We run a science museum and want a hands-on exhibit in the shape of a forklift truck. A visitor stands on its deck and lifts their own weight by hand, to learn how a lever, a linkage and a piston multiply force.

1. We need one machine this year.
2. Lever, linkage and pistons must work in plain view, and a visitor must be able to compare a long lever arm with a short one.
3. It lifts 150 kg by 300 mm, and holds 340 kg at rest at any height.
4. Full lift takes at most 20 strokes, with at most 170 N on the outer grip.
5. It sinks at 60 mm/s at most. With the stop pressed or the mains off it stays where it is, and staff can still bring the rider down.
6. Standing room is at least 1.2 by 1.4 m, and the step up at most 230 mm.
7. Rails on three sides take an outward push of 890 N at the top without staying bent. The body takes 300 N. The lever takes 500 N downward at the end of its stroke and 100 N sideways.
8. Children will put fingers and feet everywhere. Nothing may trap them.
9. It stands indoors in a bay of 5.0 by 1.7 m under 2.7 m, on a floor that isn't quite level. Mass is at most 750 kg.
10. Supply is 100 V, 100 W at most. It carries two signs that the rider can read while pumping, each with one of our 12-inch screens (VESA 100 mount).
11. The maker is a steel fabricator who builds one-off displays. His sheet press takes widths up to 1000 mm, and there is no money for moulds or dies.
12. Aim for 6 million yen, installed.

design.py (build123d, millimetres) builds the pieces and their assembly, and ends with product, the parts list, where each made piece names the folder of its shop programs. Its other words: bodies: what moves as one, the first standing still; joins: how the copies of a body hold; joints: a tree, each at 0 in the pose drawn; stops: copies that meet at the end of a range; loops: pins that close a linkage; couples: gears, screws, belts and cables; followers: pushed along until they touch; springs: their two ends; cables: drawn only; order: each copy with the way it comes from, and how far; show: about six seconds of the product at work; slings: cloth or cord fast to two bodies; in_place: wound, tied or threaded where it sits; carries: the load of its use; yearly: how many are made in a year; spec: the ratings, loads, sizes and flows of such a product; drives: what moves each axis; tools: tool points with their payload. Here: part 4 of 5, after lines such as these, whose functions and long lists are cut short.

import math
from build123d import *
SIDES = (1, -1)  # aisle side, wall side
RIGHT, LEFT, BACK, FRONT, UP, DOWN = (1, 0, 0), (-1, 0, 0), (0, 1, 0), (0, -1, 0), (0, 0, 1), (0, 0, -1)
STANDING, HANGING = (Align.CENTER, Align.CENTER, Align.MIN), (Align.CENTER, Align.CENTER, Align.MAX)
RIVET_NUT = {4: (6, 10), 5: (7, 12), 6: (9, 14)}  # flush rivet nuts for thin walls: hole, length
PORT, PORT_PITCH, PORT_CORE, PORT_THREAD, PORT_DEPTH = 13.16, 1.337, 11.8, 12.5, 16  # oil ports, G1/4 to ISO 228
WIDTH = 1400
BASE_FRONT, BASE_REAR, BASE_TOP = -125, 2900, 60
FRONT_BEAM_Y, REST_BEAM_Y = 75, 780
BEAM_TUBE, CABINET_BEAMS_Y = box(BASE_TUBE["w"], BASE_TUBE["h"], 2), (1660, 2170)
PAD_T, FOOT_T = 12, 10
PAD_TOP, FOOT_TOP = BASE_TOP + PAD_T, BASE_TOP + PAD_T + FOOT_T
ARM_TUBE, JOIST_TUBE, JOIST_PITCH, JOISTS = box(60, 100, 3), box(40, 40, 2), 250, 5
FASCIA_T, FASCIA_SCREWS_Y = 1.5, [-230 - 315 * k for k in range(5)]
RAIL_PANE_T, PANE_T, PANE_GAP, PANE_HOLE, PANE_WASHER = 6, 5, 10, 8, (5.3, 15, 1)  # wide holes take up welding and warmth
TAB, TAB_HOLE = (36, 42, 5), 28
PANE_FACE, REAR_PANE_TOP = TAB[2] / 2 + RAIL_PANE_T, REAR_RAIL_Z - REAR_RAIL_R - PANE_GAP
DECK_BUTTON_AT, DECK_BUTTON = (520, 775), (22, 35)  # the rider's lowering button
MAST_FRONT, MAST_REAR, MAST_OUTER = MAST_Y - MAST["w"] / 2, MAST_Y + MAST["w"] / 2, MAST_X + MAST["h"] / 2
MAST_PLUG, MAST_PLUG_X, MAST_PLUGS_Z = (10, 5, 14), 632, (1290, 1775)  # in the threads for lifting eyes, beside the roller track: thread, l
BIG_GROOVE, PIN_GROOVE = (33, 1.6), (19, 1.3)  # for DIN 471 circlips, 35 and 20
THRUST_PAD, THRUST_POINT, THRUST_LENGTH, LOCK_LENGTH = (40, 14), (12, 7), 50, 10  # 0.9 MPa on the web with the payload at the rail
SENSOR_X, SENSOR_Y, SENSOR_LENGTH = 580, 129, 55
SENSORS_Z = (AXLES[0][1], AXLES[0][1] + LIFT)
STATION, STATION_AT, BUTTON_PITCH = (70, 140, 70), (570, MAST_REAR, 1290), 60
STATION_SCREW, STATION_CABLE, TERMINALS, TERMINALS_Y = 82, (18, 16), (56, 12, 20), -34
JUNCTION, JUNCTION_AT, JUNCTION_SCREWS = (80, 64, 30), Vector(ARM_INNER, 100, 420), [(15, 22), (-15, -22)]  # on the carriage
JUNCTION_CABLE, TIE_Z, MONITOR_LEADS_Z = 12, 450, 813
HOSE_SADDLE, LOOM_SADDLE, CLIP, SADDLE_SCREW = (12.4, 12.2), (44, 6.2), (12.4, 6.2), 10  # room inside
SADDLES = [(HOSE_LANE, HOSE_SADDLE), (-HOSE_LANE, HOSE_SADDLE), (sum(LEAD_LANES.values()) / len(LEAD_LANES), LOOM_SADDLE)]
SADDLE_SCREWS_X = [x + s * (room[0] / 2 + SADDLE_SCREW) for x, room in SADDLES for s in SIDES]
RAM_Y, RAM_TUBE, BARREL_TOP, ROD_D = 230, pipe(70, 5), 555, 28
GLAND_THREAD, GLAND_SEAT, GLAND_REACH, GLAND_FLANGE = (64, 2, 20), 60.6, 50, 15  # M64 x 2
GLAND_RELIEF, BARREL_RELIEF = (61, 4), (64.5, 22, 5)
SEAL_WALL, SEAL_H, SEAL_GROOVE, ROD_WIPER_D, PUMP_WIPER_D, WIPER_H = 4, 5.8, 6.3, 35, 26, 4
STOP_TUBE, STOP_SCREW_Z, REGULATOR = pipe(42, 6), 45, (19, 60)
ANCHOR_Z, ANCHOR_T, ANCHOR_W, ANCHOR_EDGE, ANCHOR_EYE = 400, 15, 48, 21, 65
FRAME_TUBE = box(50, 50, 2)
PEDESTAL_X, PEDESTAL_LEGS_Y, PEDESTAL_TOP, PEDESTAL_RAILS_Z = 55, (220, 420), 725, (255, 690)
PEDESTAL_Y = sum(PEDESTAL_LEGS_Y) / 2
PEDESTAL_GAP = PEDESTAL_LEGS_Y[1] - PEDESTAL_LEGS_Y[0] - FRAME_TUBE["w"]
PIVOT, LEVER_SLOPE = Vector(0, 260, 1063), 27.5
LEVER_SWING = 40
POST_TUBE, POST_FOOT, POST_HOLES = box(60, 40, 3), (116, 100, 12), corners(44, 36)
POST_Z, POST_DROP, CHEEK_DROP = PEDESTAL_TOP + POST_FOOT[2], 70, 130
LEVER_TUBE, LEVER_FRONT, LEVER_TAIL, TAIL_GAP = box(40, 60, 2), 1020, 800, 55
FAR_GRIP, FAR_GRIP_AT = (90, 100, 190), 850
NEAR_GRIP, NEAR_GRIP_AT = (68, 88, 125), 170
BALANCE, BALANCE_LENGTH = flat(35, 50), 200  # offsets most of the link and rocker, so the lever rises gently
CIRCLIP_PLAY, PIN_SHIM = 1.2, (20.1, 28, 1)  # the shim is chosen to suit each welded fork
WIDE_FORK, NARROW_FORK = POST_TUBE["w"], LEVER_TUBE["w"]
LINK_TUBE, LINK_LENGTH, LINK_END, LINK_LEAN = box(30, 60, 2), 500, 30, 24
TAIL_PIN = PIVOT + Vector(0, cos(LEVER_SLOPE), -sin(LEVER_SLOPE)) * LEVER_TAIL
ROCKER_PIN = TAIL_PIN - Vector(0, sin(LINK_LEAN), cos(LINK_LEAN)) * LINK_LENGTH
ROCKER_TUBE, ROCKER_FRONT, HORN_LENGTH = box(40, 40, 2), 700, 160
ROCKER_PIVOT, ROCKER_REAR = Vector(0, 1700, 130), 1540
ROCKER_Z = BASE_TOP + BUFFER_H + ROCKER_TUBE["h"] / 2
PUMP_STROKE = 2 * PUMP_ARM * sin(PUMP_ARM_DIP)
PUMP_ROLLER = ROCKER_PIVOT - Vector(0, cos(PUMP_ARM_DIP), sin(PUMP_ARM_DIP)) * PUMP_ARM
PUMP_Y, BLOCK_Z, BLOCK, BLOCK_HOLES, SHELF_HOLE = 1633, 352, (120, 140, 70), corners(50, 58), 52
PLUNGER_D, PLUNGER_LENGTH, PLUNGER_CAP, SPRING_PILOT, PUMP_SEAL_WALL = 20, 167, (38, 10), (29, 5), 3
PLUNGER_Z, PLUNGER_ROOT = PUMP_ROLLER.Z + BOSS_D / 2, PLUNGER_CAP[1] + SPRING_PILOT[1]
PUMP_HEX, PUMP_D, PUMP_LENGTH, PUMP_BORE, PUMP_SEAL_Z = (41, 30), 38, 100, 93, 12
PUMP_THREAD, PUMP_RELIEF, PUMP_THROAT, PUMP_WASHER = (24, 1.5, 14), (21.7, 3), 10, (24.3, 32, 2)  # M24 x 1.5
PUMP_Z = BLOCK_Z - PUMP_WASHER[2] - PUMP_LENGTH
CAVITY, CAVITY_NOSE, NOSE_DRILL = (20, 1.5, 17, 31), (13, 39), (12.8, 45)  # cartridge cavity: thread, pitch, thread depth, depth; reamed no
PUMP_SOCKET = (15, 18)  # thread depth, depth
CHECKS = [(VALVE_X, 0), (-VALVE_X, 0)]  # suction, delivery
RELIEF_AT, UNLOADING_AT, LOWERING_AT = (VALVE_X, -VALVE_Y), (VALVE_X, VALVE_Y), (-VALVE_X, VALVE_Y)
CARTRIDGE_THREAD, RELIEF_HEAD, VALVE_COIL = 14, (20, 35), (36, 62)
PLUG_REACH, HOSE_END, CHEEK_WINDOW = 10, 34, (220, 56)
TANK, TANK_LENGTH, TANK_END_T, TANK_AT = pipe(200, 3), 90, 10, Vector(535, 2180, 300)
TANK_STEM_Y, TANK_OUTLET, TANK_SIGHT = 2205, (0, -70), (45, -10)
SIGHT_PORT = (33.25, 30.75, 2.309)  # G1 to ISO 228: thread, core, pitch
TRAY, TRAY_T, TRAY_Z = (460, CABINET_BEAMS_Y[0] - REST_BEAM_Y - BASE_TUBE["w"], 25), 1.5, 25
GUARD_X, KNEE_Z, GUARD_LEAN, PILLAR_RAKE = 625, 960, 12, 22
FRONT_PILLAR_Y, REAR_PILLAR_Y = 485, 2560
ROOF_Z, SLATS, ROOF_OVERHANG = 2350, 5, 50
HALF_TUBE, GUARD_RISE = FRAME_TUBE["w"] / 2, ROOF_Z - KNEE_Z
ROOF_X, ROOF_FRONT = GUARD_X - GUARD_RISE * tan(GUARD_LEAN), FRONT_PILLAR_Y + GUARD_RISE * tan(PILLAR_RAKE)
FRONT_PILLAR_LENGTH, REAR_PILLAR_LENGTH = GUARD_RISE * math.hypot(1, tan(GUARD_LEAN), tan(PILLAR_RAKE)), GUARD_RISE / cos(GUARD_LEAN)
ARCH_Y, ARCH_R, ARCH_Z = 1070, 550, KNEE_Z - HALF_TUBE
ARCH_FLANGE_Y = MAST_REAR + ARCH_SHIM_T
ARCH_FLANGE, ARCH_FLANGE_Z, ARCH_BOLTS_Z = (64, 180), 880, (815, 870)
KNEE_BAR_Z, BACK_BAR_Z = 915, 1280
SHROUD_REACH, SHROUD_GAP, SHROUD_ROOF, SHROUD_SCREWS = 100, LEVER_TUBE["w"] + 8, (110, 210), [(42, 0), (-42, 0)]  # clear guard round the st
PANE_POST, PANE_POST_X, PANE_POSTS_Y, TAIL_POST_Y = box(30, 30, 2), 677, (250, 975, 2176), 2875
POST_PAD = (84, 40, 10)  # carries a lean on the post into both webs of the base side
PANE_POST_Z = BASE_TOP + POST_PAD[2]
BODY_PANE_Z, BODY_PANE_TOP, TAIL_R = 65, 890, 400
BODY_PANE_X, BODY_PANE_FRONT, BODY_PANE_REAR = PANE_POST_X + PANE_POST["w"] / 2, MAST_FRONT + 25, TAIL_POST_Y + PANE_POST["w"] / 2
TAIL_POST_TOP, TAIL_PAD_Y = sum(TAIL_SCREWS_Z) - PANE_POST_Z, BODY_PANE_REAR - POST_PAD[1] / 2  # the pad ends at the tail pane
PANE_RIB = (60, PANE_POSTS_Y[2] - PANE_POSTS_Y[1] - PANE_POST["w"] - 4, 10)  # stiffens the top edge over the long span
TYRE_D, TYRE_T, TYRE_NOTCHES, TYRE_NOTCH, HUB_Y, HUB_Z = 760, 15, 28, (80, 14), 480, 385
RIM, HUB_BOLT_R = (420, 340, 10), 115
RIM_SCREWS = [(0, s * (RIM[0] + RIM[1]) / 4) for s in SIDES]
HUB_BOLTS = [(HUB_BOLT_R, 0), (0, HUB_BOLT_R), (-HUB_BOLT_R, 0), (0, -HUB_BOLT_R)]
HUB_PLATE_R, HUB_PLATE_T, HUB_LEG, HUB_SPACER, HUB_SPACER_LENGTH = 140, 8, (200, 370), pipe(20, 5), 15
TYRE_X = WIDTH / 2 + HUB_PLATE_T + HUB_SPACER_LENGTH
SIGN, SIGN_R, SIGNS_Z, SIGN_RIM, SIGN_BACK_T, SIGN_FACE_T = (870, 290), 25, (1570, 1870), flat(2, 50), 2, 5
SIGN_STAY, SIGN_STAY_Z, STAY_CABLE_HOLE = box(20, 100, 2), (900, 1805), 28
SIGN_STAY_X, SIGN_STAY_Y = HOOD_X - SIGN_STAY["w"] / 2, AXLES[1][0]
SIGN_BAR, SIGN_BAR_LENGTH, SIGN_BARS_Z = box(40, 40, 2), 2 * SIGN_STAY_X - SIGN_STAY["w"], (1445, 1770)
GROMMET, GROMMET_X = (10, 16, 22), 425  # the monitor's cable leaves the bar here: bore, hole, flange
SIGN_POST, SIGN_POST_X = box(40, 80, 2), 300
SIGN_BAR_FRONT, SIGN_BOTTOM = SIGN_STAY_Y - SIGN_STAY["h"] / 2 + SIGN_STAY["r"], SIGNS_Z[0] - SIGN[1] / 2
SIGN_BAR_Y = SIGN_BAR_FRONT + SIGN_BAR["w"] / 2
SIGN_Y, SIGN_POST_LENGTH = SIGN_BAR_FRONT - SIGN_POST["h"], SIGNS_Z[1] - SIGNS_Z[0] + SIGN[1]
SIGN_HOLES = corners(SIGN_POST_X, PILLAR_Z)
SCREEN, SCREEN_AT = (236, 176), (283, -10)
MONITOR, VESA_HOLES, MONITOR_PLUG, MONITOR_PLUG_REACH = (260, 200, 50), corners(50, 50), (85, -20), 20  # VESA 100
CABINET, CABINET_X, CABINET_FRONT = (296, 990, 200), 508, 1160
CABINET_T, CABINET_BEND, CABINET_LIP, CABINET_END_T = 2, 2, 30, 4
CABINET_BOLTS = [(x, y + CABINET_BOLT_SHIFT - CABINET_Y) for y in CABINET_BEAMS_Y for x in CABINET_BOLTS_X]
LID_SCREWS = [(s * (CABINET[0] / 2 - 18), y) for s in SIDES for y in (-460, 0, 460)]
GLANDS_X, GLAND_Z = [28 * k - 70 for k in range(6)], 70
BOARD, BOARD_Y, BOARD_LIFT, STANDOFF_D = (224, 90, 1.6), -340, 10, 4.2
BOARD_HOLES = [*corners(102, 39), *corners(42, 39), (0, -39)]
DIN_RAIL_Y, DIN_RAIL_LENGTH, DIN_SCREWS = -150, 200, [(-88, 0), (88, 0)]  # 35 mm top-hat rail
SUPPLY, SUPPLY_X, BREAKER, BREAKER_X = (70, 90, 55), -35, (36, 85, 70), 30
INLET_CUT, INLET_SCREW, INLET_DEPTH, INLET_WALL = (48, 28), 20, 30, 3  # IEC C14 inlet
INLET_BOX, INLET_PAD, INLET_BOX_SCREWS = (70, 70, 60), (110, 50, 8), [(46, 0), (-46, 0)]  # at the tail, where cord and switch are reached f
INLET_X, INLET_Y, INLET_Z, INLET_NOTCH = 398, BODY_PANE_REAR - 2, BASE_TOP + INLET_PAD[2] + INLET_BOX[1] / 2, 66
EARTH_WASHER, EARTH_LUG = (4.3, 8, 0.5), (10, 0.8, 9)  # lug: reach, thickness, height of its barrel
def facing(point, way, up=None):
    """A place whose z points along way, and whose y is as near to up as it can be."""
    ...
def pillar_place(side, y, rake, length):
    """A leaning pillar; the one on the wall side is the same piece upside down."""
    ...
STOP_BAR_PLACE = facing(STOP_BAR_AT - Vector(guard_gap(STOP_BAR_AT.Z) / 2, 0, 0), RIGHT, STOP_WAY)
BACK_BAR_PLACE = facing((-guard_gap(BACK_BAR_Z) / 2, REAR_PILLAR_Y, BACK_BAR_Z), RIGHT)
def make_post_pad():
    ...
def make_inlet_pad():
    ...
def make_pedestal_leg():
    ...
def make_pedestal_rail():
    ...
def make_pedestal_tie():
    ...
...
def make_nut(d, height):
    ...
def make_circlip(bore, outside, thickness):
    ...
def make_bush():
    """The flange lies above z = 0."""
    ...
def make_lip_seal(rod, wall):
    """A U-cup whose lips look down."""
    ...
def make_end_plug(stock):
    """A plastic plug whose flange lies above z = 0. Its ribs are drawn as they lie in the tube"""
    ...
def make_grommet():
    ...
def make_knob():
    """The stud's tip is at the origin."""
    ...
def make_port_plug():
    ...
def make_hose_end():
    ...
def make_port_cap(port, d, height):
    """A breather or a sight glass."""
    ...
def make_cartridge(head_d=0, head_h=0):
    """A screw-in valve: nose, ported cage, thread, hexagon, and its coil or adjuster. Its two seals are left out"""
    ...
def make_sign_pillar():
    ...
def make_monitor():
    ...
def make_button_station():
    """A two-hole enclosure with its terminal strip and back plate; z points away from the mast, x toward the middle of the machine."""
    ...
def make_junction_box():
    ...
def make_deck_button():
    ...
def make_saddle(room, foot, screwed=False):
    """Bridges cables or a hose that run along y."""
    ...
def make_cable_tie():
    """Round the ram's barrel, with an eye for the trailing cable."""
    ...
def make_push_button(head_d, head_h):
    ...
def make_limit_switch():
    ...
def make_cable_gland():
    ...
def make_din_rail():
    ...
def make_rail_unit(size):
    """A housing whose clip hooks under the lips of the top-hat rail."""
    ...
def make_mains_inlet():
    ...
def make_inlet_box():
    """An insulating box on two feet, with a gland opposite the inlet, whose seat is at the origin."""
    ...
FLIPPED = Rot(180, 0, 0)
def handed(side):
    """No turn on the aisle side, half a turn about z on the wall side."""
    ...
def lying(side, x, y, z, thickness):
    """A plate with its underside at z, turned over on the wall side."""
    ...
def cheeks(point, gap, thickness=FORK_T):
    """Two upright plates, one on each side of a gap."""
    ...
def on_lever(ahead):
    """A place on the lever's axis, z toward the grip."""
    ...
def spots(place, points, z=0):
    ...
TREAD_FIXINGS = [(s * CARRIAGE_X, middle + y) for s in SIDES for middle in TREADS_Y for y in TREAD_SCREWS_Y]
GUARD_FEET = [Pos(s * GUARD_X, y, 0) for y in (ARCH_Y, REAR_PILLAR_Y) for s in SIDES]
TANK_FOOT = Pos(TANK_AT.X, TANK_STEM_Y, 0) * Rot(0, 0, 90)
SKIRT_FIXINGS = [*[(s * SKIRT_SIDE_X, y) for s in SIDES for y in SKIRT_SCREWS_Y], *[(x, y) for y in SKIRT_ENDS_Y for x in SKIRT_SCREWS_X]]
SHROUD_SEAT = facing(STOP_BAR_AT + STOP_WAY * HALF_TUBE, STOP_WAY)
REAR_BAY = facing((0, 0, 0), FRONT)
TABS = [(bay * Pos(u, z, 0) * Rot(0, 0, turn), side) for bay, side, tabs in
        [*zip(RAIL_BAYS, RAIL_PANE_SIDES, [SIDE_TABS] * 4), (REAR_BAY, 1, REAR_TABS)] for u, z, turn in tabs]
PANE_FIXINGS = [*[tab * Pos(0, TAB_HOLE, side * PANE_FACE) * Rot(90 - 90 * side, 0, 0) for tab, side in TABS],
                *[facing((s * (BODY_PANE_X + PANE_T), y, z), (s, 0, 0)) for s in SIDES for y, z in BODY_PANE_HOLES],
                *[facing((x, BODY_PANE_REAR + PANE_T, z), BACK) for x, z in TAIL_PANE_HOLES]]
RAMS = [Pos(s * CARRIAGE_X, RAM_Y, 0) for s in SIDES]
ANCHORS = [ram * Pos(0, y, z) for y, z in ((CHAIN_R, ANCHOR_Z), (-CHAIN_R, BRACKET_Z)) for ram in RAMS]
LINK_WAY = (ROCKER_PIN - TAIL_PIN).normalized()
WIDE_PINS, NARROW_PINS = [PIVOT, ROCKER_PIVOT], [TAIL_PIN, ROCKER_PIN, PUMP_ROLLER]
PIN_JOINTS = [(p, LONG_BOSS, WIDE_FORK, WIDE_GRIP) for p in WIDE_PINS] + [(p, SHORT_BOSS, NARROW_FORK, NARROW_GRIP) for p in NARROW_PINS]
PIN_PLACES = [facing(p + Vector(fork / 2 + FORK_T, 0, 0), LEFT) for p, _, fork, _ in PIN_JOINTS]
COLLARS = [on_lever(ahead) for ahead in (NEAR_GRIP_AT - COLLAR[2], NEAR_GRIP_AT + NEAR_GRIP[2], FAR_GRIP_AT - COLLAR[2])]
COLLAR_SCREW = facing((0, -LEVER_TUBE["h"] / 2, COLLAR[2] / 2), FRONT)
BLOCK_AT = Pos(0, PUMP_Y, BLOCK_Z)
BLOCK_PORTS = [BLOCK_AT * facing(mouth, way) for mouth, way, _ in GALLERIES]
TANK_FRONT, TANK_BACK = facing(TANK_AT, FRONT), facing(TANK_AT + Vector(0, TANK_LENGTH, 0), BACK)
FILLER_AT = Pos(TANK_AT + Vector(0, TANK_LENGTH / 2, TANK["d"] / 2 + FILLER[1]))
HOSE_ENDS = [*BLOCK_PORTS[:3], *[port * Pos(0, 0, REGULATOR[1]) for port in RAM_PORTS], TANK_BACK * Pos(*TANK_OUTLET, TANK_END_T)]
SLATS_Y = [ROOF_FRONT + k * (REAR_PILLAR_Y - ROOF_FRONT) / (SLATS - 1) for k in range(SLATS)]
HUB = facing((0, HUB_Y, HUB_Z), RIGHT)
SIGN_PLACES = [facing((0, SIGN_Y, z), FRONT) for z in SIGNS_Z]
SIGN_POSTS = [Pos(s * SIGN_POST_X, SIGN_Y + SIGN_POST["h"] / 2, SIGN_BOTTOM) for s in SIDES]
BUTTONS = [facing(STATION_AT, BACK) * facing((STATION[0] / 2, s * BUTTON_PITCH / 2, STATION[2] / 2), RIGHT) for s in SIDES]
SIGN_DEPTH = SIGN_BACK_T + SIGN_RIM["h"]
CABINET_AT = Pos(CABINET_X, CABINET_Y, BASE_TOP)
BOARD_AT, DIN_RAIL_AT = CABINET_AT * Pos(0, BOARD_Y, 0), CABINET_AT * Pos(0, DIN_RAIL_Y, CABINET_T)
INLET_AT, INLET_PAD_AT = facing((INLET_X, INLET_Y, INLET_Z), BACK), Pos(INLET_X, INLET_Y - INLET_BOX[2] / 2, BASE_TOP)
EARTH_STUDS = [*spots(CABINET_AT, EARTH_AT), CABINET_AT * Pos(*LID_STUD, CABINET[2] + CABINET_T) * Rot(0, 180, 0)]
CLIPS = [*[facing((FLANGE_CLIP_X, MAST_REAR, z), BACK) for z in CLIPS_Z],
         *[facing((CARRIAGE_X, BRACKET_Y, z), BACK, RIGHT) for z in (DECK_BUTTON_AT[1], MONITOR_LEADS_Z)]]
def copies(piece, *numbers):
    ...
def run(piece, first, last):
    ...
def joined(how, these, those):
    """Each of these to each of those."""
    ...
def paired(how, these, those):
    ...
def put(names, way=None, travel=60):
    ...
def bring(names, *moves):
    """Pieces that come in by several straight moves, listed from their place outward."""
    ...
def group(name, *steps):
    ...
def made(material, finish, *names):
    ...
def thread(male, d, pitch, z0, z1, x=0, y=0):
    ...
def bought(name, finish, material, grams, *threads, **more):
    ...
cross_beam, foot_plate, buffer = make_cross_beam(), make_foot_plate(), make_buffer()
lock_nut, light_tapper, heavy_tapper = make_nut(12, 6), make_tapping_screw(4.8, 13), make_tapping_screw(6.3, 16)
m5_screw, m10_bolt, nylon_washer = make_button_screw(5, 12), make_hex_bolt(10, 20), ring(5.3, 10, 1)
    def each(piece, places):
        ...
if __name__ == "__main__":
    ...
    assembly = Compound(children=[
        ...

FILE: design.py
        *each(make_nut(12, 10.8), [anchor * FLIPPED for anchor in ANCHORS]),  # Anchor nut

        *each(make_pedestal_leg(), [Pos(s * PEDESTAL_X, y, BASE_TOP) for s in SIDES for y in PEDESTAL_LEGS_Y]),  # Pedestal leg
        *each(make_pedestal_rail(), [facing((s * PEDESTAL_X, PEDESTAL_Y - PEDESTAL_GAP / 2, z), BACK) for s in SIDES for z in PEDESTAL_RAILS_Z]),  # Pedestal rail
        *each(make_pedestal_tie(), [facing((HALF_TUBE - PEDESTAL_X, y, PEDESTAL_RAILS_Z[1]), RIGHT) for y in PEDESTAL_LEGS_Y]),  # Pedestal tie
        Pos(0, PIVOT.Y, PEDESTAL_TOP - FOOT_T) * make_pedestal_top(),  # Pedestal top-1
        Pos(0, PIVOT.Y, PEDESTAL_TOP) * make_fulcrum_foot(),  # Fulcrum foot-1
        *each(make_hex_bolt(8, 20), spots(Pos(0, PIVOT.Y, POST_Z), POST_HOLES)),  # Fulcrum bolt
        Pos(0, PIVOT.Y, POST_Z) * make_fulcrum_post(),  # Fulcrum post-1
        *each(make_fulcrum_cheek(), cheeks(PIVOT, WIDE_FORK)),  # Fulcrum cheek
        on_lever(LEVER_FRONT) * Rot(0, 180, 0) * make_lever(),  # Lever-1
        *each(make_tail_fork(), [place * Rot(0, 0, -LEVER_SLOPE) for place in cheeks(TAIL_PIN, NARROW_FORK)]),  # Tail fork
        on_lever(LEVER_FRONT - BALANCE_LENGTH) * Pos((LEVER_TUBE["w"] - BALANCE["w"]) / 2 - LEVER_TUBE["wall"], 0) * make_balance_weight(),  # Balance weight-1
        on_lever(FAR_GRIP_AT) * make_far_grip(),  # Far grip-1
        on_lever(NEAR_GRIP_AT) * make_near_grip(),  # Near grip-1
        *each(make_collar(), COLLARS),  # Collar
        *each(make_set_screw(12), [collar * COLLAR_SCREW * Pos(0, 0, 12) for collar in COLLARS[::2]]),  # Collar screw
        COLLARS[1] * COLLAR_SCREW * make_knob(),  # Clamp knob-1
        facing(TAIL_PIN - LINK_WAY * LINK_END, LINK_WAY, UP) * make_link(),  # Link-1
        facing((0, ROCKER_FRONT, ROCKER_Z), BACK) * make_rocker(),  # Rocker-1
        *each(make_rocker_horn(), cheeks(ROCKER_PIN, NARROW_FORK)),  # Rocker horn
        *each(make_rocker_fork(), cheeks(ROCKER_PIVOT, NARROW_FORK)),  # Rocker fork
        *each(make_pivot_boss(), [facing(p, RIGHT) for p in WIDE_PINS]),  # Pivot boss
        *each(make_link_boss(), [facing(p, RIGHT) for p in NARROW_PINS[:2]]),  # Link boss
        facing(PUMP_ROLLER, RIGHT) * make_pump_roller(),  # Pump roller-1
        *each(make_bush(), [facing(p + Vector(s * boss / 2, 0, 0), (s, 0, 0)) for p, boss, _, _ in PIN_JOINTS for s in SIDES]),  # Bush
        *each(make_pivot_pin(), PIN_PLACES[:2]),  # Pivot pin
        *each(make_link_pin(), PIN_PLACES[2:]),  # Link pin
        *each(ring(*PIN_SHIM), [place * Pos(0, 0, joint[3] - CIRCLIP_PLAY) for place, joint in zip(PIN_PLACES, PIN_JOINTS)]),  # Pin shim
        *each(make_circlip(PIN_GROOVE[0], 23.2, 1.2), [place * Pos(0, 0, joint[3]) for place, joint in zip(PIN_PLACES, PIN_JOINTS)]),  # Pin circlip

        *each(make_pump_cheek(), cheeks(ROCKER_PIVOT, WIDE_FORK)),  # Pump cheek
        BLOCK_AT * Pos(0, 0, -FOOT_T) * make_pump_shelf(),  # Pump shelf-1
        BLOCK_AT * make_valve_block(),  # Valve block-1
        *each(make_cap_screw(8, 80), spots(BLOCK_AT, BLOCK_HOLES, BLOCK[2])),  # Block screw
        Pos(0, PUMP_Y, PUMP_Z) * make_pump_barrel(),  # Pump barrel-1
        Pos(0, PUMP_Y, PUMP_Z + PUMP_LENGTH) * ring(*PUMP_WASHER),  # Sealing washer-1
        Pos(0, PUMP_Y, PUMP_Z + PUMP_SEAL_Z + SEAL_H) * FLIPPED * make_lip_seal(PLUNGER_D, PUMP_SEAL_WALL),  # Plunger seal-1
        Pos(0, PUMP_Y, PUMP_Z) * ring(PLUNGER_D, PUMP_WIPER_D, WIPER_H),  # Plunger wiper-1
        Pos(0, PUMP_Y, PLUNGER_Z) * make_plunger(),  # Plunger-1
        Pos(0, PUMP_Y, PLUNGER_Z + PLUNGER_CAP[1]) * make_pump_spring(),  # Pump spring-1
        *each(make_cartridge(), spots(BLOCK_AT, CHECKS, BLOCK[2])),  # Check valve
        *each(make_port_plug(), BLOCK_PORTS[3:]),  # Port plug
        BLOCK_AT * Pos(*RELIEF_AT, BLOCK[2]) * make_cartridge(*RELIEF_HEAD),  # Relief valve-1
        BLOCK_AT * Pos(*UNLOADING_AT, BLOCK[2]) * make_cartridge(*VALVE_COIL),  # Unloading valve-1
        BLOCK_AT * Pos(*LOWERING_AT, BLOCK[2]) * make_cartridge(*VALVE_COIL),  # Lowering valve-1
        *each(make_hose_end(), HOSE_ENDS),  # Hose end
        Pos(0, (REST_BEAM_Y + CABINET_BEAMS_Y[0]) / 2, TRAY_Z) * make_drip_tray(),  # Drip tray-1
        facing(TANK_AT, BACK) * make_tank_shell(),  # Tank shell-1
        TANK_FRONT * make_tank_front(),  # Tank front-1
        TANK_BACK * make_tank_back(),  # Tank back-1
        TANK_FOOT * Pos(0, 0, FOOT_TOP) * make_tank_stem(),  # Tank stem-1

        FILLER_AT * make_filler_neck(),  # Filler neck-1
        FILLER_AT * make_port_cap(PORT, 26, 14),  # Breather-1
        TANK_FRONT * Pos(*TANK_SIGHT, TANK_END_T) * make_port_cap(SIGHT_PORT[0], 42, 12),  # Sight glass-1

        *each(foot_plate, [foot * Pos(0, 0, PAD_TOP) for foot in [*GUARD_FEET, TANK_FOOT]]),  # Foot plate
        *each(make_arch(), [Pos(s * GUARD_X, ARCH_Y, FOOT_TOP) for s in SIDES]),  # Arch
        *each(make_arch_flange(), [facing((s * GUARD_X, ARCH_FLANGE_Y, ARCH_FLANGE_Z), BACK) for s in SIDES]),  # Arch flange
        *each(make_rear_post(), [Pos(s * GUARD_X, REAR_PILLAR_Y, FOOT_TOP) for s in SIDES]),  # Rear post
        *each(make_front_pillar(), [pillar_place(s, FRONT_PILLAR_Y, PILLAR_RAKE, FRONT_PILLAR_LENGTH) for s in SIDES]),  # Front pillar
        *each(make_rear_pillar(), [pillar_place(s, REAR_PILLAR_Y, 0, REAR_PILLAR_LENGTH) for s in SIDES]),  # Rear pillar
        STOP_BAR_PLACE * make_stop_bar(),  # Stop bar-1
        *each(make_shroud_cheek(), [place * Rot(0, 0, LEVER_SWING - LEVER_SLOPE) for place in cheeks(PIVOT, SHROUD_GAP, RAIL_PANE_T)]),  # Shroud cheek
        SHROUD_SEAT * make_shroud_roof(),  # Shroud roof-1
        *each(ring(*PANE_WASHER), spots(SHROUD_SEAT, SHROUD_SCREWS, PANE_T)),  # Shroud washer
        *each(m5_screw, spots(SHROUD_SEAT, SHROUD_SCREWS, PANE_T + PANE_WASHER[2])),  # Shroud screw
        BACK_BAR_PLACE * make_back_bar(),  # Back bar-1
        facing((HALF_TUBE - GUARD_X, REAR_PILLAR_Y, KNEE_BAR_Z), RIGHT) * make_knee_bar(),  # Knee bar-1
        *each(make_roof_rail(), [facing((s * ROOF_X, ROOF_FRONT - ROOF_OVERHANG, ROOF_Z + HALF_TUBE), BACK) for s in SIDES]),  # Roof rail
        *each(make_roof_slat(), [facing((HALF_TUBE - ROOF_X, y, ROOF_Z + HALF_TUBE), RIGHT) for y in SLATS_Y]),  # Roof slat
        *each(make_end_plug(FRAME_TUBE), [facing((s * ROOF_X, y + end * ROOF_OVERHANG, ROOF_Z + HALF_TUBE), (0, end, 0)) for y, end in ((ROOF_FRONT, -1), (REAR_PILLAR_Y, 1)) for s in SIDES]),  # Roof plug
        *each(make_post_pad(), [Pos(s * (BODY_PANE_X - POST_PAD[0] / 2), y, BASE_TOP) for s in SIDES for y in (*PANE_POSTS_Y, TAIL_PAD_Y)]),  # Post pad
        *each(make_pane_post(), [Pos(s * PANE_POST_X, y, PANE_POST_Z) * handed(s) for s in SIDES for y in PANE_POSTS_Y]),  # Pane post
        *each(make_tail_post(), [lying(s, PANE_POST_X, TAIL_POST_Y, PANE_POST_Z, TAIL_POST_TOP - PANE_POST_Z) for s in SIDES]),  # Tail post
        *each(make_end_plug(PANE_POST), [Pos(s * PANE_POST_X, y, TAIL_POST_TOP if y == TAIL_POST_Y else BODY_PANE_TOP) for s in SIDES for y in (*PANE_POSTS_Y, TAIL_POST_Y)]),  # Post plug
        *each(make_body_pane(), cheeks((0, 0, 0), 2 * BODY_PANE_X, PANE_T)),  # Body pane
        *each(make_pane_rib(), [Pos(s * (BODY_PANE_X - PANE_RIB[0] / 2), sum(PANE_POSTS_Y[1:]) / 2, BODY_PANE_TOP - PANE_RIB[2]) for s in SIDES]),  # Pane rib
        facing((0, BODY_PANE_REAR, 0), BACK) * make_tail_pane(),  # Tail pane-1
        HUB * Pos(0, 0, WIDTH / 2) * make_hub_plate(),  # Hub plate-1
        *each(make_hub_spacer(), spots(HUB, HUB_BOLTS, TYRE_X - HUB_SPACER_LENGTH)),  # Hub spacer
        HUB * Pos(0, 0, TYRE_X) * make_mock_wheel(),  # Mock wheel-1
        *each(ring(8.4, 16, 1.6), spots(HUB, HUB_BOLTS, TYRE_X + TYRE_T)),  # Hub washer
        *each(make_button_screw(8, 40), spots(HUB, HUB_BOLTS, TYRE_X + TYRE_T + 1.6)),  # Hub screw
        HUB * Pos(0, 0, TYRE_X + TYRE_T) * make_wheel_rim(),  # Wheel rim-1
        *each(make_button_screw(6, 25), spots(HUB, RIM_SCREWS, TYRE_X + TYRE_T + RIM[2])),  # Rim screw

        *each(make_sign_stay(), [Pos(s * SIGN_STAY_X, SIGN_STAY_Y, SIGN_STAY_Z[0]) for s in SIDES]),  # Sign stay
        *each(make_end_plug(SIGN_STAY), [Pos(s * SIGN_STAY_X, SIGN_STAY_Y, SIGN_STAY_Z[1]) for s in SIDES]),  # Stay plug
        *each(make_sign_bar(), [facing((-SIGN_BAR_LENGTH / 2, SIGN_BAR_Y, z), RIGHT) for z in SIGN_BARS_Z]),  # Sign bar
        *each(make_grommet(), [facing((GROMMET_X, SIGN_BAR_FRONT, z), FRONT) for z in SIGN_BARS_Z]),  # Grommet
        *each(make_sign_post(), SIGN_POSTS),  # Sign post
        *each(make_end_plug(SIGN_POST), [post * end for end in (FLIPPED, Pos(0, 0, SIGN_POST_LENGTH)) for post in SIGN_POSTS]),  # Sign post plug
        *each(make_rivet_nut(5), [spot for sign in SIGN_PLACES for spot in spots(sign, SIGN_HOLES)]),  # Pillar nut
        *each(make_sign_back(), SIGN_PLACES),  # Sign back
        *each(make_sign_rim(), [sign * Pos(0, 0, SIGN_BACK_T) for sign in SIGN_PLACES]),  # Sign rim
        *each(make_sign_face(), [sign * Pos(0, 0, SIGN_DEPTH) for sign in SIGN_PLACES]),  # Sign face
        *each(make_sign_pillar(), [spot for sign in SIGN_PLACES for spot in spots(sign, SIGN_HOLES, SIGN_BACK_T)]),  # Sign pillar
        *each(nylon_washer, [spot for sign in SIGN_PLACES for spot in spots(sign, SIGN_HOLES, SIGN_DEPTH + SIGN_FACE_T)]),  # Face washer
        *each(m5_screw, [spot for sign in SIGN_PLACES for spot in spots(sign, SIGN_HOLES, SIGN_DEPTH + SIGN_FACE_T + 1)]),  # Face screw
        *each(make_monitor(), [sign * Pos(*SCREEN_AT, SIGN_BACK_T) for sign in SIGN_PLACES]),  # Monitor
        *each(make_button_screw(4, 8), [spot * FLIPPED for sign in SIGN_PLACES for spot in spots(sign * Pos(*SCREEN_AT), VESA_HOLES)]),  # Monitor screw
        facing(STATION_AT, BACK) * make_button_station(),  # Button station-1
        *each(make_button_screw(5, 10), [facing((SENSOR_X, MAST_REAR + 4, STATION_AT[2] + s * STATION_SCREW), BACK) for s in SIDES]),  # Station screw
        BUTTONS[0] * make_push_button(40, 32),  # Stop button-1
        BUTTONS[1] * make_push_button(22, 19),  # Lowering button-1
        *each(make_limit_switch(), [facing((-SENSOR_X, SENSOR_Y, z), BACK) for z in SENSORS_Z]),  # Proximity switch
        *each(lock_nut, [facing((-SENSOR_X, MAST_REAR, z), BACK) for z in SENSORS_Z]),  # Switch nut

        CABINET_AT * make_cabinet(),  # Cabinet-1
        facing((CABINET_X, CABINET_FRONT, BASE_TOP), FRONT) * make_gland_plate(),  # Gland plate-1
        facing((CABINET_X, CABINET_FRONT + CABINET[1], BASE_TOP), BACK) * make_cabinet_back(),  # Cabinet back-1
        CABINET_AT * Pos(0, 0, CABINET[2]) * make_cabinet_lid(),  # Cabinet lid-1
        *each(make_clinch_nut(), [spot * FLIPPED for spot in spots(CABINET_AT, LID_SCREWS, CABINET[2] - CABINET_T)]),  # Lid nut
        *each(make_button_screw(5, 8), spots(CABINET_AT, LID_SCREWS, CABINET[2] + CABINET_T)),  # Lid screw
        *each(heavy_tapper, spots(CABINET_AT, CABINET_BOLTS, CABINET_T)),  # Cabinet screw
        *each(make_cable_gland(), [facing((CABINET_X + x, CABINET_FRONT - CABINET_END_T, BASE_TOP + GLAND_Z), FRONT) for x in GLANDS_X]),  # Cable gland
        *each(ring(3, STANDOFF_D, BOARD_LIFT), spots(BOARD_AT, BOARD_HOLES)),  # Standoff
        BOARD_AT * Pos(0, 0, BOARD_LIFT) * make_control_board(),  # Control board-1
        *each(make_button_screw(3, 8), spots(BOARD_AT, BOARD_HOLES, BOARD_LIFT + BOARD[2])),  # Board screw
        DIN_RAIL_AT * make_din_rail(),  # Top-hat rail-1
        *each(light_tapper, spots(DIN_RAIL_AT, DIN_SCREWS, 1)),  # Top-hat screw
        DIN_RAIL_AT * Pos(SUPPLY_X, 0, 0) * make_rail_unit(SUPPLY),  # Power supply-1
        DIN_RAIL_AT * Pos(BREAKER_X, 0, 0) * make_rail_unit(BREAKER),  # Breaker-1
        facing((INLET_X, CABINET_FRONT + CABINET[1] + CABINET_END_T, INLET_Z), BACK) * make_cable_gland(),  # Mains gland-1
        INLET_PAD_AT * make_inlet_pad(),  # Inlet pad-1
        INLET_AT * make_inlet_box(),  # Inlet box-1
        *each(make_button_screw(5, 10), spots(INLET_PAD_AT, INLET_BOX_SCREWS, INLET_PAD[2] + INLET_WALL)),  # Inlet box screw
        INLET_AT * make_mains_inlet(),  # Mains inlet-1
        *each(make_tapping_screw(2.9, 9.5), [INLET_AT * Pos(0, s * INLET_SCREW, 3) for s in SIDES]),  # Inlet screw
        *each(Cylinder(4 / 2, 12, align=STANDING), EARTH_STUDS),  # Earth stud
        *each(ring(*EARTH_WASHER), [stud * Pos(0, 0, CABINET_T) for stud in EARTH_STUDS]),  # Earth lock washer
        *each(make_earth_lug(), [stud * Pos(0, 0, CABINET_T + EARTH_WASHER[2]) for stud in EARTH_STUDS]),  # Earth lug
        *each(make_nut(4, 3.2), [stud * Pos(0, 0, CABINET_T + EARTH_WASHER[2] + EARTH_LUG[1]) for stud in EARTH_STUDS]),  # Earth nut

        REAR_BAY * Pos(*DECK_BUTTON_AT, PANE_FACE) * make_deck_button(),  # Deck button-1
        REAR_BAY * Pos(*DECK_BUTTON_AT, TAB[2] / 2) * FLIPPED * make_nut(DECK_BUTTON[0], 3),  # Button nut-1
        facing(JUNCTION_AT, LEFT) * make_junction_box(),  # Junction box-1
        *each(make_button_screw(3, 6), spots(facing(JUNCTION_AT, LEFT), JUNCTION_SCREWS, 3)),  # Junction screw
        *each(make_saddle(HOSE_SADDLE, 17, screwed=True), [Pos(x, REST_BEAM_Y, BASE_TOP) for x, _ in SADDLES[:2]]),  # Hose saddle
        Pos(SADDLES[2][0], REST_BEAM_Y, BASE_TOP) * make_saddle(LOOM_SADDLE, 17, screwed=True),  # Loom saddle-1
        *each(light_tapper, [Pos(x, REST_BEAM_Y, BASE_TOP + 1) for x in SADDLE_SCREWS_X]),  # Saddle screw
        *each(make_saddle(CLIP, 5), CLIPS),  # Cable clip
        RAMS[0] * Pos(0, 0, TIE_Z) * make_cable_tie(),  # Cable tie-1
    ])

STEEL, STRONG_STEEL, STAINLESS, SHAFT_STEEL, ALLOY_STEEL = "mild steel S235", "structural steel S355", "stainless steel 304", "steel C45", "alloy steel 42CrMo4"
WHITE, RED, BLACK, GREY, BRUSHED, ZINC = "#ece6dc paint", "#d92a18 paint", "#1b1b1b paint", "#77756f paint", "stainless steel", "zinc steel"
SILVER = "#aaa7a3 paint"
PORT_MALE, CARTRIDGE_MALE = thread(True, PORT, PORT_PITCH, 0, -PLUG_REACH), thread(True, *CAVITY[:2], 0, -CARTRIDGE_THREAD)
THRUST_UNIT = "thrust screw M16 x 50 with swivelling acetal slide pad 40 x 14"
SKIRT_UNIT = "lift table bellows skirt of PVC-coated fabric, for 300 of lift, with top and foot frame"
RAM_NAMES, ROLLER_NAMES = ("right ram", "left ram"), ("lower right roller", "upper right roller", "lower left roller", "upper left roller")
SHEAVE_NAMES, UPRIGHTS, OUTWARD = ("right chain wheel", "left chain wheel"), ["Right upright-1", "Left upright-1"], (RIGHT, LEFT)
BASE_SIDES, DECK_SIDES, DECK_ARMS, TREADS = (run(piece, 1, 2) for piece in ("Base side", "Deck side", "Deck arm", "Tread plate"))
BEAMS = [*run("Cross beam", 1, 4), "Rest beam-1", *run("Cabinet beam", 1, 2)]
BODY_POSTS = [*run("Pane post", 1, 3), "Tail post-1", *run("Pane post", 4, 6), "Tail post-2"]
TAB_SEATS = [*[f"{piece}-{k}" for k in (1, 1, 2, 2) for piece in ("Deck side", "Deck side", "Side rail", "Side rail", "Middle post", "Side rail")],
             *[seat for k in (1, 2) for seat in ("Deck rear-1", f"Deck corner-{k}", f"Rear rail-{k}", f"Rear rail-{k}", f"Side rail-{k}")]]
LEVER_WAY, LEVER_UNDER = Plane(on_lever(0)).z_dir, -Plane(on_lever(0)).y_dir
STROKE_LIFT = PUMP_STROKE * PLUNGER_D ** 2 / ROD_D ** 2  # two rams share the oil, and the chains double their travel: 20 a stroke


def fixings(first, last, way):
    screws = [*run("Pane screw", 1, len(TABS)), *run("Body screw", 1, len(PANE_FIXINGS) - len(TABS))]
    return put(run("Pane washer", first, last), way, 10), put(screws[first - 1:last], way, 20)


def bushes(joint):
    return put(f"Bush-{2 * joint - 1}", RIGHT, 25), put(f"Bush-{2 * joint}", LEFT, 25)


def pinned(pin, joint):
    return put(pin, RIGHT, 90), put(f"Pin shim-{joint}", LEFT, 15), put(f"Pin circlip-{joint}", LEFT, 15)


def wheel_group(name, wheel, k, way, *more):
    return group(name, put(wheel), put([f"Bearing inner ring-{k}", f"Bearing outer ring-{k}"], way, 30), put(f"Bore circlip-{k}", way, 15), *more)


def ram_steps(k, name, outward, inward):
    return [
        group(f"gland {k}", put(f"Ram gland-{k}"), put(f"Rod seal-{k}", UP, 25), put(f"Rod wiper-{k}", UP, 10), put(f"Gland O-ring-{k}", DOWN, 15),
              put(f"Bleed washer-{k}", UP, 10), put(f"Bleed screw-{k}", UP, 20)),
        # The gland goes on from the piston's end, so that its seal doesn't cross the spanner flats
        group(f"rod {k}", put(f"Ram rod-{k}"), put(f"@gland {k}", DOWN, 450), put(f"Stop tube-{k}", DOWN, 220), put(f"Guide piston-{k}", DOWN),
              put(f"Piston bolt-{k}", DOWN), put(f"Stop screw-{k}", RIGHT, 20)),
        wheel_group(f"wheel {k}", f"Chain wheel-{k}", k + 4, inward, put(f"Yoke spacer-{2 * k - 1}", inward), put(f"Yoke spacer-{2 * k}", outward)),
        group(name, put(f"Ram flange-{k}"), put(f"Ram foot-{k}", UP), put(f"Ram barrel-{k}", UP), put(f"Anchor lug-{k}", BACK),
              put(f"@rod {k}", UP, 450), put(f"Yoke-{k}", UP),
              *[bring(f"Yoke {piece}-{k}", (0, 0, 35), (0, 100, 0)) for piece in ("washer", "bolt")],
              put(f"@wheel {k}", BACK, 120), put(f"Yoke pin-{k}", outward, 100), put(f"Yoke circlip-{k}", inward, 15),
              put(f"Flow regulator-{k}", BACK, 20), put(f"Hose end-{k + 3}", BACK, 20)),
        bring(f"@{name}", (0, 0, 10), (0, 120, 0), (0, 0, 1200))]


product = {
    "name": "Forklift exhibit with lever, linkage and piston lift",
    "yearly": 1,
    "pieces": {
        **made(STEEL, WHITE, "Base side", "Cross beam", "Rest beam", "Cabinet beam", "Foot pad", "Mast pad", "Ram pad", "Levelling lug",
               "Joint plate", "Post pad", "Mast foot", "Mast head", "Mast stop", "Pedestal leg", "Pedestal rail", "Pedestal top", "Link", "Link boss",
               "Pump cheek", "Pump shelf", "Tank shell", "Tank front", "Tank back", "Tank stem", "Filler neck", "Foot plate", "Arch", "Arch flange",
               "Rear post", "Front pillar", "Rear pillar", "Stop bar", "Back bar", "Knee bar", "Roof rail", "Roof slat", "Pane post", "Tail post",
               "Hub plate", "Hub spacer", "Sign stay", "Sign bar", "Sign post", "Drip tray", "Plinth tongue", "Pedestal tie", "Inlet pad", "Arch shim"),
        **made(STEEL, RED, "Fulcrum foot", "Fulcrum post", "Balance weight", "Tail fork", "Rocker", "Rocker horn", "Rocker fork", "Pivot boss"),
        **made(STEEL, BLACK, "Plinth leg", "Plinth front", "Skirt tab"),
        **made(STRONG_STEEL, WHITE, "Right upright", "Left upright"),
        **made(STRONG_STEEL, RED, "Lever", "Fulcrum cheek"),
        **made(STRONG_STEEL, SILVER, "Side rail", "Middle post", "Rear rail"),
        **made(STEEL, "#b5aca6 paint", "Ram flange", "Ram foot", "Anchor lug"),
        **made(STRONG_STEEL, "#b5aca6 paint", "Yoke"),
        **made(STEEL, SILVER, "Side sole", "Front sole", "Deck side", "Deck front", "Deck corner", "Deck rear", "Deck arm", "Joist", "Rail stay",
               "Pane tab", "Carriage upright", "Carriage bar", "Chain bracket", "Bracket gusset", "Axle", "Roller hood"),
        **made(STAINLESS, BRUSHED, "Fascia"),
        **made("aluminium 5052-H32", "aluminium", "Tread plate"),
        **made(SHAFT_STEEL, "blackened steel", "Mast roller", "Chain wheel", "Yoke pin", "Yoke spacer", "Pivot pin", "Link pin"),
        **made(SHAFT_STEEL, "chrome", "Ram rod"),
        **made(ALLOY_STEEL, "steel", "Plunger"),
        **made(ALLOY_STEEL, "blackened steel", "Pump roller"),
        **made(STEEL, "steel", "Stop tube"),
        **made("cast iron", "cast iron", "Guide piston"),
        **made("spring steel", "steel", "Pump spring"),
        **made("acrylic", "clear", "Rail pane", "Rear pane", "Body pane", "Tail pane", "Pane rib", "Niche cheek", "Niche floor", "Niche back", "Slot shutter",
               "Notice holder", "Shroud cheek", "Shroud roof", "Mock wheel"),
        **made("acrylic", "#6f6068 plastic", "Notice", "Rules plate"),
        **made("acrylic", "#ece6dc plastic", "Wheel rim"),
        **made("acrylic", "#1d2733 plastic", "Sign face"),
        **made("aluminium 5052-H32", BLACK, "Sign back", "Sign rim"),
        **made("aluminium 6061-T6", WHITE, "Collar"),
        **made("PA12", "#1f1c1a plastic", "Far grip", "Near grip"),
        **made("PA12", "#b5aca6 plastic", "Chain cover"),
        **made(STEEL, GREY, "Cabinet", "Gland plate", "Cabinet back", "Cabinet lid"),
        **made("FR4", "green plastic", "Control board"),
        "Ram barrel": {"folder": "ram_barrel", "material": STEEL, "finish": "#b5aca6 paint", "threads": [thread(False, *GLAND_THREAD[:2], 0, -BARREL_RELIEF[1])]},
        "Ram gland": {"folder": "ram_gland", "material": "cast iron", "finish": "blackened steel", "threads": [thread(True, *GLAND_THREAD[:2], -GLAND_RELIEF[1], -GLAND_THREAD[2])]},
        "Valve block": {"folder": "valve_block", "material": "aluminium 7075-T6", "finish": "aluminium", "threads": [thread(False, *PUMP_THREAD[:2], 0, PUMP_SOCKET[0])]},
        "Pump barrel": {"folder": "pump_barrel", "material": SHAFT_STEEL, "finish": "blackened steel",
                        "threads": [thread(True, *PUMP_THREAD[:2], PUMP_LENGTH + PUMP_RELIEF[1], PUMP_LENGTH + PUMP_THREAD[2])]},
        **{name: {"bought": size, **({"finish": BRUSHED} if size.startswith(("ISO7380 M5", "ISO10642", "TAPPING 4.8")) else {})} for size, names in {
            "ISO4017 M16x30": ["Mast bolt"], "ISO4017 M12x45": ["Piston bolt"], "ISO4762 M12x30": ["Yoke bolt"], "ISO4017 M12x20": ["Plinth bolt"],
            "ISO4017 M10x35": ["Arch bolt"], "ISO4017 M10x25": ["Foot bolt"],
            "ISO4017 M10x20": ["Head bolt", "Ram bolt", "Stop bolt"], "ISO4017 M8x20": ["Fulcrum bolt"], "ISO4762 M8x80": ["Block screw"],
            "ISO7380 M8x40": ["Hub screw"], "ISO7380 M6x25": ["Rim screw"], "ISO4017 M6x10": ["Bleed screw"],
            "TAPPING 6.3x16": ["Cabinet screw"], "TAPPING 4.8x13": ["Fascia screw", "Body screw", "Top-hat screw", "Saddle screw", "Skirt top screw"],
            "TAPPING 2.9x9.5": ["Inlet screw"], "CLINCH M5": ["Lid nut"], "STUD M4x12": ["Earth stud"], "ISO4032 M4": ["Earth nut"],
            "ISO7380 M5x12": ["Pane screw", "Face screw", "Shroud screw"], "ISO7380 M5x10": ["Station screw", "Cover screw", "Inlet box screw"],
            "ISO10642 M4x12": ["Tread screw"], "ISO7380 M3x6": ["Junction screw"], "ISO4026 M6x8": ["Stop screw"],
            "ISO7380 M5x8": ["Lid screw", "Skirt foot screw"], "ISO7380 M4x8": ["Monitor screw"],
            "ISO7380 M3x8": ["Board screw"], "ISO4026 M6x12": ["Collar screw"], "ISO4032 M12": ["Anchor nut"],
            "ISO4032 M10": ["Head nut", "Arch nut"], "ISO4035 M12": ["Foot nut", "Anchor lock nut"],
            "ISO4035 M12x1": ["Switch nut"], "ISO7089 M8": ["Hub washer"], "NYLON M5": ["Face washer"],
            "ORING 55x3": ["Gland O-ring"], "GLAND M12": ["Cable gland", "Mains gland"], "STANDOFF M3x10": ["Standoff"]}.items() for name in names},
        **{name: bought("thick washer DIN 6340 10.5 x 28 x 4", ZINC, "steel", 16) for name in ("Foot washer", "Arch washer")},
        **{name: bought("thick washer DIN 6340 13 x 35 x 5", ZINC, "steel", 32) for name in ("Plinth washer", "Yoke washer")},
        "Bearing inner ring": bought("ball bearing 6207-2RS, 35 x 72 x 17", "steel", "steel", 100),
        "Bearing outer ring": bought("ball bearing 6207-2RS, 35 x 72 x 17", "steel", "steel", 190),
        "Bore circlip": bought("circlip DIN 472 72 x 2.5", "blackened steel", "spring steel", 18, flexible=True),
        "Axle circlip": bought("circlip DIN 471 35 x 1.5", "blackened steel", "spring steel", 4, flexible=True),
        "Yoke circlip": bought("circlip DIN 471 35 x 1.5", "blackened steel", "spring steel", 4, flexible=True),
        "Pin circlip": bought("circlip DIN 471 20 x 1.2", "blackened steel", "spring steel", 1.3, flexible=True),
        "Pin shim": bought("shim washer DIN 988 20 x 28 x 1", "steel", "steel", 2.4),
        "Bush": bought("flanged sintered bronze bush 20 x 24 x 16", "bronze", "bronze", 20),
        "Thrust screw": bought(THRUST_UNIT, "blackened steel", "steel", 65, thread(True, 16, 2, -THRUST_POINT[1] - 2, -THRUST_LENGTH)),
        "Thrust pad": bought(THRUST_UNIT, "white plastic", "acetal (POM)", 23),
        "Lock screw": bought("hollow lock screw M16 x 10", "blackened steel", "steel", 8, thread(True, 16, 2, 0, -LOCK_LENGTH)),
        "Skirt": bought(SKIRT_UNIT, "black fabric", "fabric", 1500),
        "Skirt foot frame": bought(SKIRT_UNIT, BLACK, "aluminium 5052-H32", 1550),
        "Skirt top frame": bought(SKIRT_UNIT, BLACK, "aluminium 5052-H32", 2500),
        "Chain end": bought("leaf chain LH0844, 12.7 pitch, 44 kN, with M12 anchor bolt", "blackened steel", "steel", 560, thread(True, 12, 1.75, ANCHOR_EYE - 25, -25)),
        "Rod seal": bought("hydraulic U-cup rod seal 28 x 36 x 5.8", "blue rubber", "rubber NBR", 2),
        "Plunger seal": bought("hydraulic U-cup rod seal 20 x 26 x 5.8", "blue rubber", "rubber NBR", 2),
        "Rod wiper": bought("press-in rod wiper 28 x 35 x 4", "black rubber", "rubber NBR", 2),
        "Plunger wiper": bought("press-in rod wiper 20 x 26 x 4", "black rubber", "rubber NBR", 1.5),
        "Sealing washer": bought("copper sealing washer DIN 7603 24 x 32 x 2", "copper", "copper", 6),
        "Bleed washer": bought("copper sealing washer DIN 7603 6 x 10 x 1", "copper", "copper", 0.4),
        "Earth lock washer": bought("toothed lock washer DIN 6798 A 4.3", ZINC, "spring steel", 0.2),
        "Earth lug": bought("angled ring terminal lug M4, for 1.5 mm2", "chrome", "copper", 1),
        "Port plug": bought("port plug G1/4 with captive NBR ring, ISO 1179", ZINC, "steel", 16, PORT_MALE),
        "Hose end": bought("swivelling hose end G1/4 with captive NBR ring, for DN6 hose, 225 bar", ZINC, "steel", 55, PORT_MALE),
        "Flow regulator": bought("pressure-compensated flow regulator G1/4, male and female, 1 l/min out of the ram, free into it", ZINC, "steel", 125, PORT_MALE,
                                 thread(False, PORT, PORT_PITCH, REGULATOR[1], REGULATOR[1] - PORT_THREAD)),
        "Breather": bought("tank breather G1/4", ZINC, "steel", 25, PORT_MALE),
        "Sight glass": bought("oil sight glass G1", "black plastic", "PA6", 20, thread(True, SIGHT_PORT[0], SIGHT_PORT[2], 0, -PLUG_REACH)),
        "Check valve": bought("check cartridge valve M20 x 1.5, hardened seat, free from nose to side, opens at 0.2 bar", ZINC, "steel", 70, CARTRIDGE_MALE),
        "Relief valve": bought("relief cartridge valve M20 x 1.5, side inlet, set to 80 bar", ZINC, "steel", 150, CARTRIDGE_MALE),
        "Unloading valve": bought("solenoid poppet cartridge valve M20 x 1.5, normally open, 24 V 18 W, continuous duty", "blackened steel", "steel", 380, CARTRIDGE_MALE),
        "Lowering valve": bought("solenoid poppet cartridge valve M20 x 1.5, normally closed, 24 V 18 W, 1.8 l/min regulator, manual override",
                                 "blackened steel", "steel", 380, CARTRIDGE_MALE),
        **{name: bought("rubber buffer 30 x 15 with M6 stud", "black rubber", "rubber NR", 25, thread(True, 6, 1, 0, -12)) for name in ("Deck buffer", "Rocker buffer", "Lever buffer")},
        "Levelling foot": bought("levelling foot 60, M12 x 60", ZINC, "steel", 260, thread(True, 12, 1.75, 24, 84)),
        "Base plug": bought("ribbed tube plug 100 x 50", "white plastic", "LDPE", 30),
        "Plinth plug": bought("ribbed tube plug 80 x 80", "black plastic", "LDPE", 38),
        "Upright plug": bought("ribbed tube plug 100 x 60", "grey plastic", "LDPE", 35),
        "Bar plug": bought("ribbed tube plug 50 x 50, grey", "grey plastic", "LDPE", 14),
        "Roof plug": bought("ribbed tube plug 50 x 50, white", "white plastic", "LDPE", 14),
        "Post plug": bought("ribbed tube plug 30 x 30", "white plastic", "LDPE", 5),
        "Stay plug": bought("ribbed tube plug 100 x 20", "white plastic", "LDPE", 12),
        "Sign post plug": bought("ribbed tube plug 80 x 40", "white plastic", "LDPE", 18),
        "Mast plug": bought("nylon blanking screw M10 x 5", "grey plastic", "PA6", 0.6, thread(True, MAST_PLUG[0], 1.5, 0, -MAST_PLUG[1])),
        "Grommet": bought("cable grommet for a 16 mm hole in 2 mm sheet", "black rubber", "rubber EPDM", 2),
        "Rail cap": bought("glue-in handrail end cap for 28 x 2 tube", BRUSHED, STAINLESS, 38),
        "Clamp knob": bought("star knob 40 with M6 x 16 stud", "black plastic", "PA6", 25, thread(True, 6, 1, 16, 0)),
        "Sign pillar": bought("hexagon spacer M5 x 50, male and female", ZINC, "steel", 32, thread(True, 5, 0.8, 0, -8), thread(False, 5, 0.8, SIGN_RIM["h"], SIGN_RIM["h"] - 12)),

        "Monitor": bought("open-frame LCD monitor 12 inch with media player, 24 V 15 W", "#f2f6ff plastic", "ABS", 1900, *[thread(False, 4, 0.7, 0, 9, x, y) for x, y in VESA_HOLES]),
        **{name: bought("control station with 22 mm emergency stop and push button switch, 24 V 3 A", finish, "PC", grams)
           for name, finish, grams in (("Button station", "white plastic", 190), ("Stop button", "red plastic", 60), ("Lowering button", "black plastic", 40))},
        "Proximity switch": bought("inductive proximity sensor M12 x 1, 4 mm range, two-wire, 24 V", "chrome", "brass", 25, thread(True, 12, 1, 0, SENSOR_LENGTH)),
        "Side safety edge": bought("safety edge sensor strip 14 x 10 x 1580, normally closed, 24 V", "black rubber", "rubber EPDM", 170),
        **{name: bought("safety edge sensor strip 14 x 10 x 1370 with corner plugs, normally closed, 24 V", "black rubber", "rubber EPDM", 165)
           for name in ("Front safety edge", "Rear safety edge")},
        "Deck button": bought("flush stainless push button switch M22 x 1, momentary, 24 V 2 A", BRUSHED, STAINLESS, 30, thread(True, DECK_BUTTON[0], 1, 0, -20)),
        "Button nut": bought("panel nut M22 x 1", "chrome", "brass", 4, thread(False, DECK_BUTTON[0], 1, 0, 3)),
        "Junction box": bought("junction box 80 x 64 x 30 with five terminals and five M12 glands", "grey plastic", "PC", 105),
        "Hose saddle": bought("two-hole saddle for 12 mm", ZINC, "steel", 9),
        "Loom saddle": bought("two-hole flat saddle 44 x 6", ZINC, "steel", 11),
        "Cable clip": bought("self-adhesive cable clip 12 x 6", "white plastic", "PA6", 1),
        "Cable tie": bought("cable tie 5 x 300 with stand-off eye", "white plastic", "PA6", 2),
        **{name: bought("wide nylon washer 5.3 x 15 x 1", "white plastic", "PA6", 0.2) for name in ("Pane washer", "Shroud washer")},
        **{name: bought(f"flush knurled rivet nut M{d}", ZINC, "steel", d - 3, thread(False, d, pitch, 0, -RIVET_NUT[d][1]))
           for name, d, pitch in (("Tread nut", 4, 0.7), ("Pillar nut", 5, 0.8), ("Buffer nut", 6, 1))},
        "Top-hat rail": bought("DIN rail EN 60715 35 x 7.5 x 200", ZINC, "steel", 70),
        "Power supply": bought("DIN rail power supply, class II, 100 to 240 V in, 24 V 100 W out", "grey plastic", "PC", 270),
        "Breaker": bought("DIN rail earth-leakage breaker, two-pole, 6 A 30 mA", "white plastic", "PA6", 190),
        "Mains inlet": bought("IEC C14 inlet with switch and 4 A fuse, 250 V", "black plastic", "PA6", 35),
        "Inlet box": bought("flanged insulating enclosure 70 x 70 x 60 with M12 gland", "grey plastic", "PC", 95),
    },
    "bodies": {
        "frame": [],
        "platform": [*DECK_SIDES, *DECK_ARMS, *TREADS, "Deck front-1", "Deck rear-1", "Front safety edge-1", "Rear safety edge-1", "Rear pane-1", "Rules plate-1",
                     *run("Joist", 1, JOISTS), *run("Fascia screw", 1, 2 * len(FASCIA_SCREWS_Y)), *run("Cable clip", 4, 5),
                     "Deck button-1", "Button nut-1", "Junction box-1", *run("Junction screw", 1, 2), *run("Roller hood", 1, 2),
                     "Niche floor-1", "Niche back-1", "Notice holder-1", "Skirt top frame-1", *run("Skirt top screw", 1, len(SKIRT_FIXINGS)),
                     *[name for piece in ("Tread nut", "Tread screw") for name in run(piece, 1, len(TREAD_FIXINGS))],
                     *[name for piece in ("Deck corner", "Fascia", "Side safety edge", "Side rail", "Middle post", "Rear rail", "Rail cap", "Rail stay", "Notice",
                                          "Carriage upright", "Upright plug", "Carriage bar", "Bar plug", "Chain bracket", "Niche cheek", "Sign stay", "Stay plug",
                                          "Sign bar", "Grommet", "Sign post", "Sign back", "Sign rim", "Sign face", "Monitor") for name in run(piece, 1, 2)],
                     *[name for piece in ("Rail pane", "Bracket gusset", "Axle", "Thrust screw", "Thrust pad", "Lock screw", "Bearing inner ring", "Axle circlip",
                                          "Sign post plug") for name in run(piece, 1, 4)],
                     *[name for piece in ("Pillar nut", "Sign pillar", "Face washer", "Face screw", "Monitor screw") for name in run(piece, 1, 8)],
                     *[name for piece in ("Pane tab", "Pane washer", "Pane screw") for name in run(piece, 1, len(TABS))],
                     *[name for piece in ("Chain end", "Anchor lock nut", "Anchor nut") for name in run(piece, 3, 4)]],
        **{name: [f"Mast roller-{k}", f"Bearing outer ring-{k}", f"Bore circlip-{k}"] for k, name in enumerate(ROLLER_NAMES, 1)},
        **{name: [*[f"{piece}-{k}" for piece in ("Ram rod", "Guide piston", "Piston bolt", "Stop tube", "Stop screw", "Yoke", "Yoke washer", "Yoke bolt",
                                                 "Yoke pin", "Yoke circlip")],
                  *copies("Yoke spacer", 2 * k - 1, 2 * k), f"Bearing inner ring-{k + 4}", f"Chain cover-{k}", *copies("Cover screw", 2 * k - 1, 2 * k)]
           for k, name in enumerate(RAM_NAMES, 1)},
        **{name: [f"Chain wheel-{k}", f"Bearing outer ring-{k + 4}", f"Bore circlip-{k + 4}"] for k, name in enumerate(SHEAVE_NAMES, 1)},
        "lever": ["Lever-1", "Balance weight-1", "Pivot boss-1", "Far grip-1", "Near grip-1", "Clamp knob-1", "Link pin-1", "Pin shim-3", "Pin circlip-3",
                  *run("Tail fork", 1, 2), *run("Collar", 1, 3), *run("Collar screw", 1, 2), *run("Bush", 1, 2)],
        "link": ["Link-1", *run("Link boss", 1, 2), *run("Bush", 5, 8)],
        "rocker": ["Rocker-1", "Pivot boss-2", *run("Rocker horn", 1, 2), *run("Rocker fork", 1, 2), *run("Bush", 3, 4), *run("Link pin", 2, 3),
                   *run("Pin shim", 4, 5), *run("Pin circlip", 4, 5)],
        "pump roller": ["Pump roller-1", *run("Bush", 9, 10)],
        "plunger": ["Plunger-1", "Pump spring-1"],
    },
    "joins": [
        # MAG welds in the painted frames
        *joined("weld", BEAMS, BASE_SIDES),
        *paired("weld", run("Foot pad", 1, 4), BASE_SIDES * 2), ["Foot pad-5", "Cabinet beam-2", "weld"],
        *paired("weld", run("Mast pad", 1, 2), BASE_SIDES), *joined("weld", run("Mast pad", 1, 2), ["Cross beam-1"]),
        *joined("weld", [*run("Ram pad", 1, 2), *copies("Pedestal leg", 1, 3)], ["Cross beam-2"]), *joined("weld", copies("Pedestal leg", 2, 4), ["Cross beam-3"]),
        *joined("weld", [*run("Levelling lug", 1, 3), *run("Post pad", 1, 4), "Joint plate-1", "Hub plate-1"], ["Base side-1"]),
        *joined("weld", [*run("Levelling lug", 4, 6), *run("Post pad", 5, 8), "Joint plate-2"], ["Base side-2"]), *paired("weld", BODY_POSTS, run("Post pad", 1, 8)),
        *joined("weld", run("Pedestal rail", 1, 2), run("Pedestal leg", 1, 2)), *joined("weld", run("Pedestal rail", 3, 4), run("Pedestal leg", 3, 4)),
        *joined("weld", ["Pedestal top-1"], run("Pedestal leg", 1, 4)), *joined("weld", run("Pump cheek", 1, 2), ["Cabinet beam-1", "Pump shelf-1"]),
        *joined("weld", [*run("Plinth leg", 1, 2), "Front sole-1"], ["Plinth front-1"]),
        *paired("weld", copies("Pedestal tie", 1, 2, 1, 2), run("Pedestal leg", 1, 4)), ["Inlet pad-1", "Cross beam-4", "weld"],
        *paired("weld", run("Skirt tab", 1, 8), [*copies("Plinth leg", 1, 1, 2, 2), *copies("Plinth front", 1, 1), *copies("Cross beam", 1, 1)]),
        *paired("weld", run("Mast foot", 1, 2), UPRIGHTS),
        *[[f"{a}-{k}", f"{b}-{k}", "weld"] for k in (1, 2) for a, b in (
            ("Side sole", "Plinth leg"), ("Plinth tongue", "Joint plate"), ("Ram foot", "Ram flange"), ("Ram barrel", "Ram foot"), ("Anchor lug", "Ram barrel"),
            ("Foot plate", "Arch"), ("Arch flange", "Arch"), ("Front pillar", "Arch"), ("Rear pillar", "Rear post"), ("Roof rail", "Front pillar"), ("Roof rail", "Rear pillar"))],
        *paired("weld", run("Foot plate", 3, 4), run("Rear post", 1, 2)), *joined("weld", ["Knee bar-1"], run("Rear post", 1, 2)),
        *joined("weld", ["Stop bar-1"], run("Front pillar", 1, 2)), *joined("weld", ["Back bar-1"], run("Rear pillar", 1, 2)),
        *joined("weld", run("Roof slat", 1, SLATS), run("Roof rail", 1, 2)),
        *joined("weld", ["Fulcrum foot-1", *run("Fulcrum cheek", 1, 2)], ["Fulcrum post-1"]),
        *joined("weld", ["Pivot boss-1", "Balance weight-1", *run("Tail fork", 1, 2)], ["Lever-1"]), *joined("weld", run("Link boss", 1, 2), ["Link-1"]),
        *joined("weld", run("Rocker horn", 1, 2), ["Rocker-1"]), *joined("weld", run("Rocker fork", 1, 2), ["Rocker-1", "Pivot boss-2"]),
        *joined("weld", ["Tank front-1", "Tank back-1", "Tank stem-1", "Filler neck-1"], ["Tank shell-1"]), ["Foot plate-5", "Tank stem-1", "weld"],
        *joined("weld", ["Gland plate-1", "Cabinet back-1"], ["Cabinet-1"]), *joined("weld", ["Drip tray-1"], ["Rest beam-1", "Cabinet beam-1"]),
        # MAG welds in the platform, TIG welds in the aluminium signs
        *joined("weld", [*DECK_SIDES, *DECK_ARMS], ["Deck front-1"]), *joined("weld", ["Deck rear-1", *run("Joist", 1, JOISTS)], DECK_ARMS),
        *joined("weld", run("Side rail", 1, 2), ["Deck front-1"]), *paired("weld", run("Roller hood", 1, 2), copies("Axle", 2, 4)),
        *paired("weld", run("Sign stay", 1, 2), copies("Axle", 2, 4)), *joined("weld", [*run("Sign stay", 1, 2), *run("Sign post", 1, 2)], run("Sign bar", 1, 2)),
